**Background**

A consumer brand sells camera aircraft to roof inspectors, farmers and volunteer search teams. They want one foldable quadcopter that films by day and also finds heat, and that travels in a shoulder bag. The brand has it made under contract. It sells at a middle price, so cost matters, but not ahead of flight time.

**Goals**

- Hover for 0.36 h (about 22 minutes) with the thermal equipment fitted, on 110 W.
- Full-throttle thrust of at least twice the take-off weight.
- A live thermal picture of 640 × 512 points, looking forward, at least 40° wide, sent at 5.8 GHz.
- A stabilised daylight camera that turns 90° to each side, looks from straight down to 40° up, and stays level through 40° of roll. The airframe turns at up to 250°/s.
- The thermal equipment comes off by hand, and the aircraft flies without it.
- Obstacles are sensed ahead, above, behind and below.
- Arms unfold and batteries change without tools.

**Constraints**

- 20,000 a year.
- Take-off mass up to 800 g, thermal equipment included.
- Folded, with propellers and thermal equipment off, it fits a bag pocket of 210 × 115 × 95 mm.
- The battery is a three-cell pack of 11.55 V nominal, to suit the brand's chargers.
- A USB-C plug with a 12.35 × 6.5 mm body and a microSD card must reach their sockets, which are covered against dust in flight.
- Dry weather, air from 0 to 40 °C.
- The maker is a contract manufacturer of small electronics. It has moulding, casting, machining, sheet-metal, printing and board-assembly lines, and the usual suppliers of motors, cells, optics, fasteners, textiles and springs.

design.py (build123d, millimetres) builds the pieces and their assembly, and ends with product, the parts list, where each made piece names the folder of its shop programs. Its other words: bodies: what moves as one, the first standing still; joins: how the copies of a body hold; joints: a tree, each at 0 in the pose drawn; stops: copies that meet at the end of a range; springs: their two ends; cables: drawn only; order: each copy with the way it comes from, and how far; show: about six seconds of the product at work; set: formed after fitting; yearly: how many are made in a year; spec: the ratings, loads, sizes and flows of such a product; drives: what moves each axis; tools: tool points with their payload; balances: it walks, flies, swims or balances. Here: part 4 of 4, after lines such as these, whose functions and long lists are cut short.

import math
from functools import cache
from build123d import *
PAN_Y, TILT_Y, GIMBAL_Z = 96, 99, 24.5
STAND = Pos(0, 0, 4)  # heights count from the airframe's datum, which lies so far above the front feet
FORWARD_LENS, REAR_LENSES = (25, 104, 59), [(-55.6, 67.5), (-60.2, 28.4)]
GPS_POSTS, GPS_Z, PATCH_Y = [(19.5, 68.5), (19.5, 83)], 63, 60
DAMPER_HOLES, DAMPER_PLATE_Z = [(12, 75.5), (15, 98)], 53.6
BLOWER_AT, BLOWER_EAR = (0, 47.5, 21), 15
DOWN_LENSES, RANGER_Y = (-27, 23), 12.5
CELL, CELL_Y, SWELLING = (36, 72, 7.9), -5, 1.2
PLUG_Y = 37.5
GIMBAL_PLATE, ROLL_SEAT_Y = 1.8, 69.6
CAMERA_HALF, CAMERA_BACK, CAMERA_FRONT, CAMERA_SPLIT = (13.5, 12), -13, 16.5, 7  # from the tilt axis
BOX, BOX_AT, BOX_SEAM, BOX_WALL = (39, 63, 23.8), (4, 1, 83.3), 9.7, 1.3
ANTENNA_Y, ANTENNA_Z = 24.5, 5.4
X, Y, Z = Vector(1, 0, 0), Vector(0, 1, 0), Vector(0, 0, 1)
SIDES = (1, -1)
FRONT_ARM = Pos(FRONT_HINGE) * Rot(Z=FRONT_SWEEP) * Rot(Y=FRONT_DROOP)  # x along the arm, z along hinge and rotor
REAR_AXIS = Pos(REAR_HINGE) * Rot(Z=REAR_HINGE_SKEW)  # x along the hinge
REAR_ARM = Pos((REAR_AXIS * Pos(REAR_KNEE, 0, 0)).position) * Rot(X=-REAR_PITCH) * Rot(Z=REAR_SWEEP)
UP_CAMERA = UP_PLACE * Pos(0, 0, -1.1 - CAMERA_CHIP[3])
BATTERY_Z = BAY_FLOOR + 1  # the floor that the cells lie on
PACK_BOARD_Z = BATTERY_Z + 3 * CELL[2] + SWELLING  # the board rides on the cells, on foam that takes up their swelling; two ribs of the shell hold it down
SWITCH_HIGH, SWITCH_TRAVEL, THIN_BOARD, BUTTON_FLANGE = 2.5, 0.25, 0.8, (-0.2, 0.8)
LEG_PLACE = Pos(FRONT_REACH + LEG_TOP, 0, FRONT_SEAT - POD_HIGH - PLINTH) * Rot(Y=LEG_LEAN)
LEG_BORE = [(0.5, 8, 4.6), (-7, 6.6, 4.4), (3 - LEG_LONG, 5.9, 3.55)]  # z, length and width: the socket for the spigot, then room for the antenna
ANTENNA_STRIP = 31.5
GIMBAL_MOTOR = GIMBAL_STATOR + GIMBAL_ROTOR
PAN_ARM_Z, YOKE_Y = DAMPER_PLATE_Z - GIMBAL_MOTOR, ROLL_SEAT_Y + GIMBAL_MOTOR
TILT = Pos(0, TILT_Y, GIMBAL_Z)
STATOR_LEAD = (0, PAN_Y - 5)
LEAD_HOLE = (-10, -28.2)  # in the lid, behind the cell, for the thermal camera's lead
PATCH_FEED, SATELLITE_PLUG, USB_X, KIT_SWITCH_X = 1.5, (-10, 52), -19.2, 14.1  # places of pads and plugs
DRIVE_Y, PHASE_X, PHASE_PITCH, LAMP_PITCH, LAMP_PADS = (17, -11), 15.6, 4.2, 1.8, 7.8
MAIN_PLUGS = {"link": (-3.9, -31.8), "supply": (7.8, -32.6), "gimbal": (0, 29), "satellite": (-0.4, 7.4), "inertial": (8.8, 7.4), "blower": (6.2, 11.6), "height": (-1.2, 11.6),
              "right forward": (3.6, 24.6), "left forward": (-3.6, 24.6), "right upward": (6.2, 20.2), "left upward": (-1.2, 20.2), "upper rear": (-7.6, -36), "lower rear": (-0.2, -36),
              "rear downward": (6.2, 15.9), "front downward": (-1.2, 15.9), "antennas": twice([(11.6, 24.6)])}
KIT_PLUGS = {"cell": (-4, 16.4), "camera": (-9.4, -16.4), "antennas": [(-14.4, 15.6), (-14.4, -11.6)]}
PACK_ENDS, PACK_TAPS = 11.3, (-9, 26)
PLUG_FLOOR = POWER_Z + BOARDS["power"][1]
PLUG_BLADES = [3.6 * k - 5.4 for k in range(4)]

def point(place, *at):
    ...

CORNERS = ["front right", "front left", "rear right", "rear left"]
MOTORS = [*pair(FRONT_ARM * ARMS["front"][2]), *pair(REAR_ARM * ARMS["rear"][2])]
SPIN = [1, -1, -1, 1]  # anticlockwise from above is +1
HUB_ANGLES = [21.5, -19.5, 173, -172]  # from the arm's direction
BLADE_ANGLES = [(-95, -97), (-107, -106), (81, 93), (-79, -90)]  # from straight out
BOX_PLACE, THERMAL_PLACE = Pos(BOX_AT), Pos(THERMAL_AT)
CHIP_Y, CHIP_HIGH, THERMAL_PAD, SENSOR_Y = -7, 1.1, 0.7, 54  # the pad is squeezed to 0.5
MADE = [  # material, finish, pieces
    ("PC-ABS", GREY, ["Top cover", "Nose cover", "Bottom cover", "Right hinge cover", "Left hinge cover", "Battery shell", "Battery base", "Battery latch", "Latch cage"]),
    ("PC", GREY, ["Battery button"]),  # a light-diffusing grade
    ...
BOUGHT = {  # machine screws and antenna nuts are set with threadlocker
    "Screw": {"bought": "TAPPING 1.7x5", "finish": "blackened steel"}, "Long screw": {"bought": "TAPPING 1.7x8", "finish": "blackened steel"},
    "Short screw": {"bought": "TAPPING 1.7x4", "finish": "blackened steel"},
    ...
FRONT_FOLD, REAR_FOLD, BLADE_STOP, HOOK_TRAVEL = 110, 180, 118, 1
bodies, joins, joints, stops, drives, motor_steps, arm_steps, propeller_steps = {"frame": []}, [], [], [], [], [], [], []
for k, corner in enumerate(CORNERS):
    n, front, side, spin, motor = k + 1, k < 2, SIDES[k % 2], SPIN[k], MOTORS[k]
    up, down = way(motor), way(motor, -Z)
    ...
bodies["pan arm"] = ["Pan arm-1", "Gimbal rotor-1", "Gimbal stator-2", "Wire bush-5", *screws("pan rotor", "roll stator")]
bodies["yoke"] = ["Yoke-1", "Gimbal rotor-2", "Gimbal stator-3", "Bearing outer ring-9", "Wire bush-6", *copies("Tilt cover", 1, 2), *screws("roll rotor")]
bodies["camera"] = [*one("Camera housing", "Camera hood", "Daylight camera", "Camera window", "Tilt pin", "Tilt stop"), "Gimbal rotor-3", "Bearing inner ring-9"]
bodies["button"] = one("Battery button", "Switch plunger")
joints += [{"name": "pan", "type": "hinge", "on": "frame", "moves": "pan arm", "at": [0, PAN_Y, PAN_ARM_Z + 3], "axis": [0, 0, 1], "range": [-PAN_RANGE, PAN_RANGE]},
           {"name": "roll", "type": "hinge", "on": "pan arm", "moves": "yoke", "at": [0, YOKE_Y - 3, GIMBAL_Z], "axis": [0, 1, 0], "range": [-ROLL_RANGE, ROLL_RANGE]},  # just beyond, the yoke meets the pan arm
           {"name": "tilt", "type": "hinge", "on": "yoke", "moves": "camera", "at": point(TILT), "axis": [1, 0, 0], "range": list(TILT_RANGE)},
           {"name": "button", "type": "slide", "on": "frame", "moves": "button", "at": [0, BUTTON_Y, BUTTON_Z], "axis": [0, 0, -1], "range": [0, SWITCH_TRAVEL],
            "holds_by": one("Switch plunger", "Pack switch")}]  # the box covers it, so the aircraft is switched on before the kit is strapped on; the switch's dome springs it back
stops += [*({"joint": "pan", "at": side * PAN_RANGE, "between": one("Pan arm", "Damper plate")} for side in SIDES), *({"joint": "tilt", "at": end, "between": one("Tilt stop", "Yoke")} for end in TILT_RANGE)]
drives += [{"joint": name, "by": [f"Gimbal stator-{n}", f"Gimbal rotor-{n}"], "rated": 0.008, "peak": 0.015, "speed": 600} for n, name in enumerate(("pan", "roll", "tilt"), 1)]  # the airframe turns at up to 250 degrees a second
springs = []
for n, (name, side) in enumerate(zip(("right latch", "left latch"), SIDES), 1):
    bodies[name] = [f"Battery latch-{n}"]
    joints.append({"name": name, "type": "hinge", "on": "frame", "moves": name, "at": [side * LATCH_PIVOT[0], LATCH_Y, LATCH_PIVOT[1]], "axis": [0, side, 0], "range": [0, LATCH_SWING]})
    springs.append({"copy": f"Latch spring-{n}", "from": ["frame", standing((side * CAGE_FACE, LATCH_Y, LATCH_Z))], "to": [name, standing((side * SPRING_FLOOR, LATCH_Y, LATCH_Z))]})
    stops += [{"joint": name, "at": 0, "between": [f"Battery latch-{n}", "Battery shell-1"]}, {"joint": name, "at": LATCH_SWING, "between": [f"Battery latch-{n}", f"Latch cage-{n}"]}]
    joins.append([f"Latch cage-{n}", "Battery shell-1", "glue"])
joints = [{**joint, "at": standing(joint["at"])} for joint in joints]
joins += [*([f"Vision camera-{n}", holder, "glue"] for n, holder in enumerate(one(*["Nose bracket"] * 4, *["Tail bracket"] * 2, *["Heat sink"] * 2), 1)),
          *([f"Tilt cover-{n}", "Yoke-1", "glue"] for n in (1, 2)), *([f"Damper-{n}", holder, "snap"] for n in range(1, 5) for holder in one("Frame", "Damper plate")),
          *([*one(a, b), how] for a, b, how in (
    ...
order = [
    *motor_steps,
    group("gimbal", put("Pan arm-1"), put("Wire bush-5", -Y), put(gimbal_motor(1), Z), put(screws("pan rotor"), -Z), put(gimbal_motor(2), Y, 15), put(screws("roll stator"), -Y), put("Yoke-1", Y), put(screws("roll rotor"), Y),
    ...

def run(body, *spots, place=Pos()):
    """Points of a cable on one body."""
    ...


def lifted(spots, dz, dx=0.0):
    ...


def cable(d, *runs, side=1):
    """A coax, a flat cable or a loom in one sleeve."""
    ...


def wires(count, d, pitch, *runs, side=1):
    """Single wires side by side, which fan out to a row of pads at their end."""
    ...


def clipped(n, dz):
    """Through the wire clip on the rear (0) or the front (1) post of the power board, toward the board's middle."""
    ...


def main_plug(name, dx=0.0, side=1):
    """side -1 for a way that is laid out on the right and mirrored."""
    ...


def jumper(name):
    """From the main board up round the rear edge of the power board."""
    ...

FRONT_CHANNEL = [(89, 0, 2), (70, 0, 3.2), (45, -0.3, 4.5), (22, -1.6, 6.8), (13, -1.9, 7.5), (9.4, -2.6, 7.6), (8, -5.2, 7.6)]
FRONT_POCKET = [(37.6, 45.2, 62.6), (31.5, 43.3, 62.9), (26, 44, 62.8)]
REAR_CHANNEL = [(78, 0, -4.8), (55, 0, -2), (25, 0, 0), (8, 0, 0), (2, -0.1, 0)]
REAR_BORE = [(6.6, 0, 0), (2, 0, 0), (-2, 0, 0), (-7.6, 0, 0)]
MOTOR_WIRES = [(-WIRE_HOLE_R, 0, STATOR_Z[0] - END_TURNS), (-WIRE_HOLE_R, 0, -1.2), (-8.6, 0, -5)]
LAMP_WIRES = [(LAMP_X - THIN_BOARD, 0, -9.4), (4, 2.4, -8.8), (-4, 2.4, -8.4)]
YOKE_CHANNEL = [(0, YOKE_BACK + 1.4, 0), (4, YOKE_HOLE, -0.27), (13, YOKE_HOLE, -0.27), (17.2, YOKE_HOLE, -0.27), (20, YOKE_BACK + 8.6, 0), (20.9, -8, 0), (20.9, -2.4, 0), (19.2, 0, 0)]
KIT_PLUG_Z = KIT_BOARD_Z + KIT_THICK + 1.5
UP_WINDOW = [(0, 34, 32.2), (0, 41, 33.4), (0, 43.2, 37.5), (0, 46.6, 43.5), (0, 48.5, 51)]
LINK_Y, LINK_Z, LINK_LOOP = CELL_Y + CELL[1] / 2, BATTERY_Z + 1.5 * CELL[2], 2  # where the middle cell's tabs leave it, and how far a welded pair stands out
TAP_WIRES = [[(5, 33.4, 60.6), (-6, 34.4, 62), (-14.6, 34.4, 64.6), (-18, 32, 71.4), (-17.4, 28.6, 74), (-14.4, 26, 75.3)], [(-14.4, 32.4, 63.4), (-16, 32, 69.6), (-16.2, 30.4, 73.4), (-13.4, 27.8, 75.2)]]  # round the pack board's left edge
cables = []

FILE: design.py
for side in SIDES:
    front, rear, (front_y, rear_y), hand = "front right arm", "rear right arm", DRIVE_Y, "right" if side > 0 else "left"
    cables += [
        *wires(3, 0.9, Y * PHASE_PITCH, run(front, *MOTOR_WIRES, place=MOTORS[0]), run(front, *lifted(FRONT_CHANNEL, 1.7), place=FRONT_ARM),
              run("frame", *lifted(FRONT_POCKET, 1.7), (22.4, 46.6, 61), (20.4, 47, 55), (20.2, 46.6, 46), (18.4, 41, 42.6), *clipped(1, 0.55), (16.5, front_y + 5.6, 42.8), (PHASE_X, front_y, PLUG_FLOOR)), side=side),
        *wires(2, 0.5, Y * LAMP_PITCH, run(front, *LAMP_WIRES, place=MOTORS[0]), run(front, *FRONT_CHANNEL, place=FRONT_ARM),
              run("frame", *FRONT_POCKET, (23, 46.8, 60.4), (21.4, 48.8, 54), (20.8, 48.4, 45), (19.6, 41, 40.8), *clipped(1, -1), (16.6, front_y + LAMP_PADS * side + 1.5, 40.8), (PHASE_X, front_y + LAMP_PADS * side, PLUG_FLOOR)), side=side),
        cable(1.1, run(front, (0, 0, LEG_BORE[-1][0] + ANTENNA_STRIP), (0, 0, -3), (-1.2, 0, 3.2), place=FRONT_ARM * LEG_PLACE), run(front, (1, -1, -8.6), (-7, -1, -8.9), place=MOTORS[0]), run(front, *lifted(FRONT_CHANNEL, -1.3), place=FRONT_ARM),
              run("frame", *lifted(FRONT_POCKET, -1.3), (23.2, 47, 58.8), (20.4, 50, 52), (19.6, 48, 42), (18.9, 42.8, 37.4), (18.4, 38.6, 33), (17.4, 32, 31.4), (15.6, 27, 31), (*MAIN_PLUGS["antennas"][0], 30.6)), side=side),
        *wires(3, 0.9, Y * PHASE_PITCH, run(rear, *MOTOR_WIRES, place=MOTORS[2]), run(rear, *lifted(REAR_CHANNEL, 0.53), place=REAR_ARM), run(rear, *lifted(REAR_BORE[:2], 0.53), place=REAR_AXIS), run("frame", *lifted(REAR_BORE[2:], 0.53), place=REAR_AXIS),
              run("frame", (16.6, -52.8, 38), (14, -50, 41.4), (14.6, -43, 42.6), (16.6, -32, 42.4), *clipped(0, 0.55), (16.5, rear_y - 5.6, 42.8), (PHASE_X, rear_y, PLUG_FLOOR)), side=side),
        *wires(2, 0.5, Y * LAMP_PITCH, run(rear, *LAMP_WIRES, place=MOTORS[2]), run(rear, *lifted(REAR_CHANNEL, -1.03), place=REAR_ARM), run(rear, *lifted(REAR_BORE[:2], -1.03), place=REAR_AXIS), run("frame", *lifted(REAR_BORE[2:], -1.03), place=REAR_AXIS),
              run("frame", (16.4, -53.4, 35.6), (12.8, -51, 39), (12.6, -43, 40.6), (16.8, -31, 40.7), *clipped(0, -1), (16.9, rear_y + LAMP_PADS * side - 1.5, 40.8), (PHASE_X, rear_y + LAMP_PADS * side, PLUG_FLOOR)), side=side),
        cable(0.3, run("frame", main_plug(f"{hand} forward", side=side), (8.4, 28, 31.8), *lifted(UP_WINDOW[1:], 0, 13.4), (9, 62, 57), (8, 86, 57.5), (14, 96, 57), (21.5, 99.8, 57.5)), side=side),
        cable(0.3, run("frame", main_plug(f"{hand} upward", side=side), (8.8, 26, 32.2), (10.6, 34, 31.8), *lifted(UP_WINDOW[1:], 0, 14), (10, 62, 58), (11, 84, 59.5), (20, 88, 61), (26, 88, 64.6), point(UP_CAMERA, 0, -3.5, 1.2)), side=side),
        cable(0.5, run("frame", (PACK_ENDS, CELL_Y + CELL[1] / 2, BATTERY_Z + CELL[2] * (1.5 + side)), (PACK_ENDS, PLUG_Y - 2, BATTERY_Z + CELL[2] * (1.5 + side) + 1.4), (PACK_ENDS, PLUG_Y - 0.7, PACK_BOARD_Z)), side=side),
        cable(0.5, run("frame", (PACK_ENDS, LINK_Y, LINK_Z), (PACK_ENDS, LINK_Y + LINK_LOOP, LINK_Z - side * CELL[2] / 2), (PACK_ENDS, LINK_Y, LINK_Z - side * CELL[2])), side=side),
        *(cable(d, run("frame", (x, PLUG_Y, BATTERY_Z + 7), (x, PLUG_Y - 0.7, PACK_BOARD_Z)), side=side) for d, x in ((2.4, PLUG_BLADES[3]), (0.8, 1)))]
cables += [
    cable(1.4, run("frame", main_plug("gimbal", 4), (8.4, 35, 31.8), *lifted(UP_WINDOW[1:], 0, 11.6), (7, 58, 55), (2, 74, 58), (0, 90, 59.6), (0, PAN_Y, DAMPER_PLATE_Z + 1.6), (0, PAN_Y, DAMPER_PLATE_Z - 2)),
          run("pan arm", (0, PAN_Y, PAN_ARM_Z - 0.6), (0, PAN_Y - 1.4, 43.3), (0.2, PAN_Y - 4.6, 42), (2, 82, 42.8), (6.2, 74, 42.4), (6.8, 68.6, 40.8), (5.4, 66.6, 36.4), (2.8, 64.6, 32.6), (1.1, 63.2, 28.7), (0.3, 64.4, 25.8),
              (0, ROLL_SEAT_Y - 2.2, GIMBAL_Z), (0, ROLL_SEAT_Y + 2, GIMBAL_Z)),
          run("yoke", *YOKE_CHANNEL, place=TILT),
          run("camera", (13.5, 0, 0), (9.2, 0, 0), place=TILT)),
    cable(0.5, run("pan arm", (0, ROLL_SEAT_Y + 2, GIMBAL_Z + 1)), run("yoke", *lifted(YOKE_CHANNEL[:-2], 1), (GIMBAL_MOTOR + CAMERA_HALF[0], -5.5, 1), place=TILT)),
    *wires(2, 0.4, X * 0.5, run("frame", main_plug("gimbal", 5.2), (9.6, 34.6, 31.8), *lifted(UP_WINDOW[1:], 0, 12.6), (8.2, 58, 55), (3.6, 74, 58), (1.6, 86, 57.4), (0, STATOR_LEAD[1] - 0.4, 55.8), (*STATOR_LEAD, DAMPER_PLATE_Z))),
    cable(0.4, jumper("link")), *wires(4, 0.7, X * 1.2, jumper("supply")),
    *wires(6, 0.35, X * 0.8, run("frame", main_plug("satellite"), (-4, 13, 33.4), (-8, 28, 33.4), *lifted(UP_WINDOW[1:], 0, -11.6), (*SATELLITE_PLUG, GPS_Z - 1.6))),
    cable(0.3, run("frame", main_plug("inertial"), (10, 13, 33), (9.6, 28, 33.4), (11, 35, 33), *lifted(UP_WINDOW[1:3], 0, 15.4), (12, 48, 40.6), (7, SENSOR_Y - 3, 41))),
    *wires(2, 0.5, X * 0.8, run("frame", main_plug("blower"), (3, 16, 33.6), (1.4, 31, 33.6), (3, 36.4, BLOWER_AT[2] + 7))),
    cable(0.3, run("frame", main_plug("lower rear"), (3, -43, 32.4), (5.2, -50.4, 31), (5.1, -54.6, 29.2), (3.5, -56, REAR_LENSES[1][1]))),
    cable(0.3, run("frame", main_plug("upper rear"), (-5.6, -44, 32.4), (-5.1, -49.6, 35), (-5.4, -51.2, 44), (-5.2, -51.3, 62), (-3.5, -51.3, REAR_LENSES[0][1]))),
    *(cable(0.3, run("frame", main_plug(name), (x, 26, 32.6), (x, 33.2, 30), (x, 33, 25), *end)) for name, x, end in (
        ("front downward", -1, [(-1, 29.4, 22), (-1, DOWN_LENSES[1] + 3.5, 21.3)]), ("height", -3, [(-5.6, 27, 23.4), (-5.4, 19, 22.4), (-4, RANGER_Y + 3.75, 21.3)]),
        ("rear downward", 3, [(5.7, 27, 24), (5.8, -16, 24), (5.2, -24, 22.2), (3.5, DOWN_LENSES[0], 21.3)]))),
    cable(0.8, run("frame", (-3, CELL_Y + CELL[1] / 2, PACK_BOARD_Z - 6), (-7, 33.6, 66.9), (-13, 33.8, 67.6), (-16.4, 32.6, 72.2), (-14, 29, 75.2), (*PACK_TAPS, PACK_BOARD_Z + THIN_BOARD + 1.6))),
    *(cable(0.4, run("frame", (side * PACK_ENDS - 2, LINK_Y, LINK_Z), *way, (PACK_TAPS[0] - 0.8 - 0.4 * side, PACK_TAPS[1] - 0.6, PACK_BOARD_Z + THIN_BOARD + 1.6))) for side, way in zip(SIDES, TAP_WIRES)),
    *wires(3, 0.8, X * 1.2, run("frame", (-6, 26, 17), (-6, 28, 13), (-5, 23, 8.6), (*KIT_PLUGS["cell"], KIT_PLUG_Z), place=BOX_PLACE)),
    *(cable(1.1, run("frame", (-15.7, side * ANTENNA_Y, ANTENNA_Z), (-12.4, side * (ANTENNA_Y - 1), 7), (-13, side * 18, 8.6), (*plug, KIT_PLUG_Z), place=BOX_PLACE)) for side, plug in zip(SIDES, KIT_PLUGS["antennas"])),
    cable(1.5, run("frame", (*KIT_PLUGS["camera"], KIT_PLUG_Z), (-9.6, -17.6, 8.6), (-9.9, -20.4, 10), (-10, -24.2, 10.2), (-10, -27, 11.4), *((*LEAD_HOLE, z) for z in (14.2, BOX[2] - 2.3, BOX[2] + 1.5)), place=BOX_PLACE),
          run("frame", (-5.8, -41, 4.5), (-4.8, -36, 10.5), (-3, -28, 14), (-0.6, -19, 15.2), (0.5, -12, 15.2), place=THERMAL_PLACE)),
]

blades_out = {f"{corner} blade {b + 1}": -BLADE_ANGLES[k][b] for k, corner in enumerate(CORNERS) for b in (0, 1)}
FLIGHT = [{"tilt": -90}, {"tilt": -30, "pan": 60}, {"pan": -60, "roll": 25}, {"tilt": 0, "pan": 0, "roll": 0}]
FLIGHT_TURN, STOWED = 1080, [175, 240, 180, 180]
blades_in = {**{f"{corner} blade {b + 1}": turn - BLADE_ANGLES[k][b] for k, corner in enumerate(CORNERS) for b, turn in enumerate((-90, 90))},
             **{f"{corner} rotor": FLIGHT_TURN * len(FLIGHT) + SPIN[k] * (STOWED[k] + 90 - HUB_ANGLES[k]) % 360 for k, corner in enumerate(CORNERS)}}
product = {
    "name": "Folding camera quadcopter with thermal kit",
    "yearly": 20000,
    "pieces": {**{name: {"folder": name.lower().replace(" ", "_"), "material": material, "finish": finish, **({"set": True} if name == "Blade pin" else {})} for material, finish, names in MADE for name in names}, **BOUGHT},
    "bodies": bodies, "joins": joins, "joints": joints, "stops": stops, "drives": drives, "springs": springs, "cables": cables, "order": order,
    "balances": True,
    "tools": [{"on": "Camera housing-1", "at": point(STAND * TILT, 0, CAMERA_FRONT, 0), "payload_kg": 0}],  # it carries nothing but its cameras
    "show": [{"move": {**blades_out, **{f"{corner} rotor": 360 for corner in CORNERS}}, "seconds": 1},
             *({"move": {**aim, **{f"{corner} rotor": FLIGHT_TURN * step for corner in CORNERS}}, "seconds": 0.9, "steady": True} for step, aim in enumerate(FLIGHT, 1)),
             {"move": blades_in, "seconds": 0.8},
             {"move": {f"{corner} fold": REAR_FOLD for corner in CORNERS[2:]}, "seconds": 0.9}, {"move": {f"{corner} fold": FRONT_FOLD for corner in CORNERS[:2]}, "seconds": 0.9}],
    "spec": {"grams": 720, "volts": 11.55, "watts": 110, "run_hours": 0.36},  # 595 g of aircraft and an estimated 125 g of kit
}
